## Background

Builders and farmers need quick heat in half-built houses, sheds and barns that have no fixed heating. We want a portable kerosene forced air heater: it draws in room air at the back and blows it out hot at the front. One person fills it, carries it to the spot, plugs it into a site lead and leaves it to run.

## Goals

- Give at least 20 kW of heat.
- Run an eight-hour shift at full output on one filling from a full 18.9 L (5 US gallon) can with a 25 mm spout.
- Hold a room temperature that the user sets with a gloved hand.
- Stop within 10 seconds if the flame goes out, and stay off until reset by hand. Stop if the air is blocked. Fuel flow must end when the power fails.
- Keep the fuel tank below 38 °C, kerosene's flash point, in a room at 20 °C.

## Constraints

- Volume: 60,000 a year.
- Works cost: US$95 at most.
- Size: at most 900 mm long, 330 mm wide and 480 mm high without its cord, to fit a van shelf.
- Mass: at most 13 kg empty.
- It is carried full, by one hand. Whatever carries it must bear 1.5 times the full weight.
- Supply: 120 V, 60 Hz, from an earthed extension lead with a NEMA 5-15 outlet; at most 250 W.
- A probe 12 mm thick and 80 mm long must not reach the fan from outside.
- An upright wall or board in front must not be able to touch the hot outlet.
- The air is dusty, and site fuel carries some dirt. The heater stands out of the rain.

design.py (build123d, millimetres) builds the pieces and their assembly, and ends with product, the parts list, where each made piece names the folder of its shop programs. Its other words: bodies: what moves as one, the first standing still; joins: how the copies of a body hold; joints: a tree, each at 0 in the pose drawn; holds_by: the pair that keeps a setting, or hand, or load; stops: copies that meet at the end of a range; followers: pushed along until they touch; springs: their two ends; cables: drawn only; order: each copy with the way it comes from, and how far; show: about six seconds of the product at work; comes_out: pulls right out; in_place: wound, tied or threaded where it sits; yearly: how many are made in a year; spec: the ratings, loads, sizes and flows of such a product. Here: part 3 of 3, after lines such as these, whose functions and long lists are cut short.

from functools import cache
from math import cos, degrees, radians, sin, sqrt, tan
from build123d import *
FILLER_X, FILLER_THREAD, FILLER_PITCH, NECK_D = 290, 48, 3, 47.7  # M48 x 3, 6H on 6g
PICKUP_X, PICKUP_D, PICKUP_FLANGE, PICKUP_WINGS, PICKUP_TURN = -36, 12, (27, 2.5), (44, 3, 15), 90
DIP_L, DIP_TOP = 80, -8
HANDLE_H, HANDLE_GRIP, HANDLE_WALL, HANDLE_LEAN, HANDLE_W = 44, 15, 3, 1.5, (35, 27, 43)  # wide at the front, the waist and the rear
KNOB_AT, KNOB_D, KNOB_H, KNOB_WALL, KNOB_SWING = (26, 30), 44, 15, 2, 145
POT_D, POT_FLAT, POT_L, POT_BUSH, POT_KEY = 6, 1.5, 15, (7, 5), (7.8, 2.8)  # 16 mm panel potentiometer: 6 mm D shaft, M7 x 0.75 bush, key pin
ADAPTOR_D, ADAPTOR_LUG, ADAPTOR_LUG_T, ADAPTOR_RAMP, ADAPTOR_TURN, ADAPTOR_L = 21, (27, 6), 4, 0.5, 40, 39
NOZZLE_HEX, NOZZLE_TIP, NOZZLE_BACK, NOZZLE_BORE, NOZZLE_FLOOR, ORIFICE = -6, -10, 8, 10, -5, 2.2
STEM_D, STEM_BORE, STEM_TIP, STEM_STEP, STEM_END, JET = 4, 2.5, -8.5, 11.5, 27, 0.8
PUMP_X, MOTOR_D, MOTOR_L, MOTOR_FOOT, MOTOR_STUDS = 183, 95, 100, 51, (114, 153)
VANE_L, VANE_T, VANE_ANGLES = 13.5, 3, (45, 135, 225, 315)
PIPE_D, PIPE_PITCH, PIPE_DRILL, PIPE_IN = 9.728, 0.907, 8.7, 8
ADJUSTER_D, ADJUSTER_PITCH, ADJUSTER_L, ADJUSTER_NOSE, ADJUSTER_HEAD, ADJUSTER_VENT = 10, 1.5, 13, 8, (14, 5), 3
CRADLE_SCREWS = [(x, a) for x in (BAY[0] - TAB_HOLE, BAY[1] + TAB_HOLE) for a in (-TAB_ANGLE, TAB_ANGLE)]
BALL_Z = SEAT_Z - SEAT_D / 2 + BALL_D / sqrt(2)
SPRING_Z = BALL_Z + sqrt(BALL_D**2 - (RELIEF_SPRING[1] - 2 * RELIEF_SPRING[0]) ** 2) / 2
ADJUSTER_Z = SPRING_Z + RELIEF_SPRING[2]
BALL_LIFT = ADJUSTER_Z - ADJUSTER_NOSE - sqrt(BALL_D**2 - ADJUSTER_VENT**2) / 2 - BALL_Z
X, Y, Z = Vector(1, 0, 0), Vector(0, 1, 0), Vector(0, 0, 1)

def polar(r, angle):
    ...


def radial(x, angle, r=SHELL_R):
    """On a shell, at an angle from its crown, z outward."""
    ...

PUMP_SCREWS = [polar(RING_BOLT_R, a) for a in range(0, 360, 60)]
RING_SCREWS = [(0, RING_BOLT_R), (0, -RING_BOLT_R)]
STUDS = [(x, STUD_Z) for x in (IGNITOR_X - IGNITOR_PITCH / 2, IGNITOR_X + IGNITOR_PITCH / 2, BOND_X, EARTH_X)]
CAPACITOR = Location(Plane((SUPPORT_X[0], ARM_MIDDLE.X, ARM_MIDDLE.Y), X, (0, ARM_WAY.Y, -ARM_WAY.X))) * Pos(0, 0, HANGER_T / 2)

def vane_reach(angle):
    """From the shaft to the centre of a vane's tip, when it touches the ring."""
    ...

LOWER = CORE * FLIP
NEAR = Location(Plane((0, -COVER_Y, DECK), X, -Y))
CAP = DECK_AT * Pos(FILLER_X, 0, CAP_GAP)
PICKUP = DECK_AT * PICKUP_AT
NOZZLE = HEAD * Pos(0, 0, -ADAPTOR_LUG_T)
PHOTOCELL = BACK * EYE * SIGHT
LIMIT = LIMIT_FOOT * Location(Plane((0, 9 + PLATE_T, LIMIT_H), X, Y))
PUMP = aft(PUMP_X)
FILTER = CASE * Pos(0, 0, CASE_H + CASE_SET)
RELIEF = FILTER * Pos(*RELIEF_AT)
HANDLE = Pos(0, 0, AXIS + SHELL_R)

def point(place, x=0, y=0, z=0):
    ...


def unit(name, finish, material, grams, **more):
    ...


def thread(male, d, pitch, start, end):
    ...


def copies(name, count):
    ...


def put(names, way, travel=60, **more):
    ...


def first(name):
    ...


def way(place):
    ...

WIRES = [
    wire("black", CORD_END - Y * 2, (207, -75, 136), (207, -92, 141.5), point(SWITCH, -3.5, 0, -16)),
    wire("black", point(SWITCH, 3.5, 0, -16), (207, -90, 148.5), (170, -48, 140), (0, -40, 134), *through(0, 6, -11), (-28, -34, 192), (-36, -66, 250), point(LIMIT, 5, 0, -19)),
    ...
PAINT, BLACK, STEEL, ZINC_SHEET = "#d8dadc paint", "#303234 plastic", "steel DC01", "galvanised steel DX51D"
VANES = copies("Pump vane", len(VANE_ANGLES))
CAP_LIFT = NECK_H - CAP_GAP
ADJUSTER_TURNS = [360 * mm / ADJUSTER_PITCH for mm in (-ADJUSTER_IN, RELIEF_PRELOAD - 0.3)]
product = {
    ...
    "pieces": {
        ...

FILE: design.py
        "Elbow": unit("nylon elbow, R 1/8 to 5 mm hose", "white plastic", "PA6", 3, threads=[thread(True, PIPE_D, PIPE_PITCH, [0, 0, 0], [0, 0, -PIPE_IN])]),
        "Pressure gauge": unit("pressure gauge 40 mm, 0 to 15 psi, R 1/8 back entry", "white paint", "brass C360", 55, threads=[thread(True, PIPE_D, PIPE_PITCH, [0, 0, 0], [0, 0, -PIPE_IN])]),
        "Motor": unit("capacitor motor 120 V 60 Hz 150 W 3400 rpm, two shaft ends, with thermal protector", "dark grey paint", "mild steel S235", 2400,
                      threads=[thread(False, 4, 0.7, [*at, 0], [*at, -10]) for at in PUMP_SCREWS + RING_SCREWS]
                      + [thread(True, 6, 1, [0, -MOTOR_FOOT, x - PUMP_X], [0, -MOTOR_FOOT - 11, x - PUMP_X]) for x in MOTOR_STUDS]),
        "Motor shaft": unit("capacitor motor 120 V 60 Hz 150 W 3400 rpm, two shaft ends, with thermal protector", "steel", "steel C45", 135),
        "Capacitor": unit("motor run capacitor 15 uF 250 VAC", BLACK, "PBT-GF30 V0", 45),
        "Ignitor": unit("spark ignitor module 120 V 15 W", BLACK, "PBT-GF30 V0", 130),
        "Power supply": unit("AC-DC power supply module, 120 V to 5 V 3 W", BLACK, "PBT-GF30 V0", 20),
        "Spark plug": unit("twin-electrode ceramic spark plug, 3.5 mm gap", "white ceramic", "ceramic", 25),
        "Photocell": unit("flame photocell, 2k in the flame, in a silicone boot with a sight tube", "black rubber", "silicone", 5),

        "Temperature limit": unit("bimetal thermal cut-out 80 C, 125 V 10 A, M4 stud", "aluminium", "aluminium 5052-H32", 6, threads=[thread(True, 4, 0.7, [0, 0, 0], [0, 0, 7])]),
        "Room sensor": unit("NTC thermistor 10k in a snap-in probe", BLACK, "PA6", 2),

        "Potentiometer": unit("16 mm panel potentiometer 10k, 6 mm D shaft", "steel", "zinc", 6, threads=[thread(True, POT_BUSH[0], 0.75, [0, 0, 0], [0, 0, POT_BUSH[1]])]),
        "Potentiometer shaft": unit("16 mm panel potentiometer 10k, 6 mm D shaft", "aluminium", "aluminium 6061-T6", 1.5),
        "Potentiometer nut": unit("panel nut M7 x 0.75", "zinc steel", "mild steel S235", 0.8, threads=[thread(False, POT_BUSH[0], 0.75, [0, 0, 0], [0, 0, 2])]),
        "Lamp": unit("snap-in LED indicator lamp 8 mm with its own resistor and leads, 5 V 10 mA", "red plastic", "PC", 1.5),
        "Cord bushing": unit("strain relief bushing for 8.5 mm cord", BLACK, "PA6", 2),
        "Power cord": unit("power cord SJT 3 x 18 AWG with NEMA 5-15 piggyback plug", BLACK, "PVC", 70),
    },
    "bodies": {
        "frame": [],
        "shaft": ["Motor shaft-1", "Fan-1", "Fan hub-1", "Fan set screw, thread lock-1", "Drive insert-1", "Pump rotor-1"],
        **{name: [name] for name in VANES},
        "knob": ["Potentiometer shaft-1", "Thermostat knob-1", "Knob ring-1"],
        "cap": ["Fuel cap-1", "Cap gasket-1"],
        "adjuster": ["Adjusting screw-1", "Adjuster O-ring-1"],
        "ball": ["Relief ball-1"],
    },
    "joins": [
        ["Tank top-1", "Tank bottom-1", "weld"],  # seam weld, inboard of the hole in the rim
        ["Filler neck-1", "Tank top-1", "weld"],  # TIG, all round the spigot
        *[[name, "Tank top-1", "weld"] for name in ("Front cradle-1", "Rear cradle-1", "Board carrier-1")],  # spot welds
        *[[name, "Chamber tube-1", "weld"] for name in ("Back plate-1", "Baffle-1", *copies("Chamber saddle", 2))],  # spot welds
        ["Heat shield-1", "Heat shield-2", "weld"],  # spot welds along the flanges
        *[[name, "Chamber saddle-2", "weld"] for name in copies("Heat shield", 2)],  # spot welds; the front saddle slides in its pockets as the chamber grows
        *[[name, "Board carrier-1", "press"] for name in copies("Standoff", 6) + copies("Stud", len(STUDS))],  # self-clinching
        *[[f"Earth tab-{k + 1}", name, "weld"] for k, name in enumerate(("Control cover-1", "Plain cover-1", "Lower shell-1"))],  # spot welds
        ["Gauge seal-1", "Tank top-1", "snap"], ["Fuel gauge-1", "Gauge seal-1", "press"],
        ["Dip tube-1", "Pickup head-1", "press"], ["Fuel strainer-1", "Dip tube-1", "press"],
        ["Power supply-1", "Main board-1", "solder"], ["Lamp-1", "Control cover-1", "snap"], ["Stop pin-1", "Control cover-1", "weld"],  # stud weld
        ["Thermostat knob-1", "Potentiometer shaft-1", "press"], ["Knob ring-1", "Thermostat knob-1", "clamp"], ["Power switch-1", "Control cover-1", "snap"],
        ["Cord bushing-1", "Rear cradle-1", "snap"], ["Room sensor-1", "Rear cradle-1", "snap"],
        ["Power cord-1", "Cord bushing-1", "press"],  # the bushing's halves clamp a kink in the cord, and the cradle's hole keeps them shut
        *[[name, "Lower shell-1", "snap"] for name in copies("Shell grommet", 2)],
        ["Nozzle stem-1", "Nozzle body-1", "press"], ["Photocell-1", "Photocell bracket-1", "snap"],
        ["Nozzle O-ring-1", "Nozzle adaptor-1", "press"],  # squeezed between pocket and stem, and kept there by the sprung washer
        ["Fan hub-1", "Fan-1", "stake"], ["Intake filter-1", "Filter cover-1", "press"], ["Lint filter-1", "Pump cover-1", "press"],
        ["Air hose-1", "Elbow-1", "press"], ["Air hose-1", "Nozzle adaptor-1", "press"],
        ["Fuel hose-1", "Pickup head-1", "press"], ["Fuel hose-1", "Nozzle adaptor-1", "press"],
        ["Front guard-1", "Upper shell-1", "snap"],  # its ends hook into holes, and its kinks spring into slits
    ],
    "joints": [
        {"name": "motor", "type": "hinge", "on": "frame", "moves": "shaft", "at": point(PUMP), "axis": -X},
        *[{"name": f"vane {k + 1}", "type": "slide", "on": "shaft", "moves": VANES[k], "at": point(PUMP), "axis": [0, *polar(1, a)],
           "range": [vane_reach(90) - vane_reach(a) - 0.3, vane_reach(270) - vane_reach(a) + 0.1], "holds_by": "load"} for k, a in enumerate(VANE_ANGLES)],
        {"name": "thermostat", "type": "hinge", "on": "frame", "moves": "knob", "at": point(NEAR, *KNOB_AT), "axis": Y, "range": [-KNOB_SWING, KNOB_SWING],
         "holds_by": ["Potentiometer-1", "Potentiometer shaft-1"]},
        {"name": "cap", "type": "screw", "on": "frame", "moves": "cap", "at": point(CAP), "axis": Z, "pitch": FILLER_PITCH, "range": [0, 360 * CAP_LIFT / FILLER_PITCH], "comes_out": True},
        {"name": "pressure", "type": "screw", "on": "frame", "moves": "adjuster", "at": point(RELIEF), "axis": X, "pitch": ADJUSTER_PITCH, "range": ADJUSTER_TURNS,
         "holds_by": ["Adjuster O-ring-1", "Filter cover-1"]},
        {"name": "relief", "type": "slide", "on": "frame", "moves": "ball", "at": point(RELIEF, z=BALL_Z), "axis": X, "range": [0, BALL_LIFT], "holds_by": "load"},
    ],
    "stops": [
        *[{"joint": "thermostat", "at": s * KNOB_SWING, "between": ["Thermostat knob-1", "Stop pin-1"]} for s in (-1, 1)],
        {"joint": "pressure", "at": ADJUSTER_TURNS[0], "between": ["Adjusting screw-1", "Filter cover-1"]},
        {"joint": "relief", "at": 0, "between": ["Relief ball-1", "Filter cover-1"]},
        {"joint": "relief", "at": BALL_LIFT, "between": ["Relief ball-1", "Adjusting screw-1"]},
    ],
    # No spring or weight pushes the vanes: rotation throws them against the ring, and at rest they lie loose in their slots
    "followers": [{"joint": f"vane {k + 1}", "between": [name, "Pump ring-1"], "toward": 1} for k, name in enumerate(VANES)],
    "springs": [{"copy": "Relief spring-1", "from": ["ball", point(RELIEF, z=SPRING_Z)], "to": ["adjuster", point(RELIEF, z=ADJUSTER_Z)]}],
    "cables": WIRES,  # the wires are plugged in as their parts are fitted; their plugs and ties are not drawn
    "spec": {
        "size": [813, 297, 424], "grams": 12200, "volts": 120, "watts": 190, "rpm": 3400,
        "hot": {"Baffle-1": 720, "Chamber tube-1": 680, "Heat shield-1": 180, "Heat shield-2": 180, "Back plate-1": 210, "Burner head-1": 90,
                "Upper shell-1": 110, "Lower shell-1": 110},  # the shells at the outlet's lip; behind it the heat shield and the fan keep them cool
        "mates": [["Filter cover-1", "G1/8"]],
        "loads": [{"on": "Handle-1", "newtons": 540, "way": Z, "at": point(HANDLE, 35, 0, HANDLE_H - 2)}, {"in": "Filter cover-1", "bar": 0.26}],
        "flows": [
            # The air jet sucks the kerosene up, so its figure is below the room's pressure; the air leaves by a ring gap, not a bore
            {"of": "kerosene", "bar": 0.03, "in": point(PICKUP, z=DIP_TOP - DIP_L + 3), "out": point(NOZZLE, z=STEM_TIP + 1), "bore": 0.7},
            {"of": "air", "bar": 0.26, "in": point(FILTER, -35, 0, 7), "out": point(NOZZLE, z=NOZZLE_TIP + 0.5), "bore": 0.3},
        ],
    },
    "order": [
        {"group": "tank", "steps": [
            first("Tank top-1"), put("Filler neck-1", Z), put(["Front cradle-1", "Rear cradle-1"], Z),
            {"group": "carrier", "steps": [first("Board carrier-1"), put(copies("Standoff", 6), Y), put(copies("Stud", len(STUDS)), -Y)]},
            put("@carrier", Z), put("Tank bottom-1", -Z)]},
        first("@tank"),
        put("Gauge seal-1", Z), put("Fuel gauge-1", Z, 120),
        {"group": "pickup", "steps": [first("Pickup head-1"), put("Pickup gasket-1", -Z), put("Dip tube-1", -Z), put("Fuel strainer-1", -Z)]},
        put("@pickup", Z, 120, turn={"at": point(PICKUP), "axis": Z, "angle": PICKUP_TURN}),
        {"group": "cap", "steps": [first("Fuel cap-1"), put("Cap gasket-1", -Z)]}, put("@cap", Z),
        {"group": "board", "steps": [first("Main board-1"), put("Power supply-1", -Y)]},
        put("@board", -Y), put(copies("Board screw", 6), -Y),
        put("Ignitor-1", Y, 30), put(copies("Nut", 2), Y, 30), put(["Earth terminal-1", "Bonding terminals-1"], Y, 30), put(copies("Earth nut", 2), Y, 30),
        {"group": "cord", "steps": [first("Power cord-1"), put("Cord bushing-1", -X, 30)]},  # the bushing is split, and is shut round the cord with pliers
        put("@cord", X, 30), put("Room sensor-1", X, 14),
        {"group": "lower shell", "steps": [first("Lower shell-1"), put("Earth tab-3", -Z), put(copies("Shell grommet", 2), Z)]},
        put("@lower shell", Z, 100),
        *[put(f"Cradle {kind}-{k + 1}", way(LOWER * radial(x, a)) * side, 30) for k, (x, a) in enumerate(CRADLE_SCREWS) for kind, side in (("screw", 1), ("nut", -1))],
        {"group": "burner", "steps": [
            first("Chamber tube-1"), put(copies("Chamber saddle", 2), -Z, 90), put("Back plate-1", X), put("Baffle-1", -X),  # the saddles are welded while the tube is open
            put("Heat shield-1", Z, 90), put("Heat shield-2", -Z, 90),
            put("Burner head-1", X), put(copies("Burner screw", 3), X), put("Photocell bracket-1", X), put(copies("Bracket screw", 2), X), put("Photocell-1", way(PHOTOCELL), 30),
            put("Limit bracket-1", X), put("Limit screw-1", X), put("Temperature limit-1", -way(LIMIT), 20), put("Nut-3", way(LIMIT), 20),
            {"group": "nozzle", "steps": [first("Nozzle body-1"), put("Nozzle stem-1", X), put("Seal washer-1", X), put("Seal spring-1", X), put("Seal washer-2", X),
                                          put("Nozzle O-ring-1", X), put("Nozzle adaptor-1", X), put("Adaptor O-ring-1", -X)]},
            put("@nozzle", X, turn={"at": point(NOZZLE), "axis": X, "angle": ADAPTOR_TURN}),
            {"put": ["Spark plug-1"], "path": [[17, 0, 0], [13, 0, 12], [40, 0, 0]]}, put("Plug screw-1", Z, 25)]},
        put("@burner", Z, 150),
        {"group": "drive", "steps": [
            first(["Motor-1", "Motor shaft-1"]), put("Drive insert-1", X), put("Pump rotor-1", X), put("Pump ring-1", X),
            put(copies("Ring screw", 2), X),  # tightened with the ring pressed down on a 0.1 feeler gauge over the rotor: this sets the gap
            put(VANES, X), put("Pump cover-1", X), put(copies("Pump screw", 6), X), put("Lint filter-1", X), put("Output filter-1", X), put("Cover gasket-1", X),
            put("Filter cover-1", X), put(copies("Filter screw", 4), X),
            put("Intake filter-1", X), put("Elbow-1", X), put("Relief ball-1", X), put("Relief spring-1", X),
            {"group": "adjuster", "steps": [first("Adjusting screw-1"), put("Adjuster O-ring-1", -X)]}, put("@adjuster", X), put("Pressure gauge-1", X),
            put("Motor support-1", -Z), put(copies("Motor washer", 2), -Z), put(copies("Motor nut", 2), -Z),
            put("Capacitor-1", way(CAPACITOR)), put("Capacitor screw-1", way(CAPACITOR)),
            {"group": "fan", "steps": [first("Fan-1"), put("Fan hub-1", X)]}, put("@fan", -X), put("Fan set screw, thread lock-1", Z, 20)]},
        put("@drive", Z, 150),
        {"put": ["Fuel hose-1"], "in_place": "threaded"}, {"put": ["Air hose-1"], "in_place": "threaded"},
        put(copies("Clip nut", 8)[::2], -Y, 20), put(copies("Clip nut", 8)[1::2], Y, 20),
        {"put": ["Fan guard-1"], "path": [[0, 0, 15], [40, 0, 0]]},
        {"group": "upper shell", "steps": [first("Upper shell-1"), put("Handle-1", Z), put(copies("Handle screw", 2), Z),
                                           put(copies("Backing plate", 2), -Z), put(copies("Handle nut", 2), -Z)]},
        put("@upper shell", Z, 120), put(copies("Shell screw", 8), Z, 30),
        {"group": "controls", "steps": [first("Control cover-1"), put("Earth tab-1", Y), put("Stop pin-1", -Y), put(["Power switch-1", "Lamp-1"], -Y),
                                        put(["Potentiometer-1", "Potentiometer shaft-1"], Y), put("Potentiometer nut-1", -Y)]},
        {"group": "plain cover", "steps": [first("Plain cover-1"), put("Earth tab-2", -Y)]},
        put("@controls", -Y), put("@plain cover", Y), put(copies("Cover screw", 8)[:4], -Y), put(copies("Cover screw", 8)[4:], Y),
        {"group": "knob", "steps": [first("Thermostat knob-1"), put("Knob ring-1", Y)]}, put("@knob", -Y),
        put("Front guard-1", Z, 120),  # the legs are spread, hooked in from the sides and swung up into the slits
    ],
    "show": [
        {"move": {"thermostat": 140}, "seconds": 1.2}, {"light": True, "seconds": 0.4},
        {"move": {"motor": 1440, "relief": 0.2}, "seconds": 4, "steady": True}, {"move": {"thermostat": -40, "relief": 0}, "seconds": 1},
    ],
}
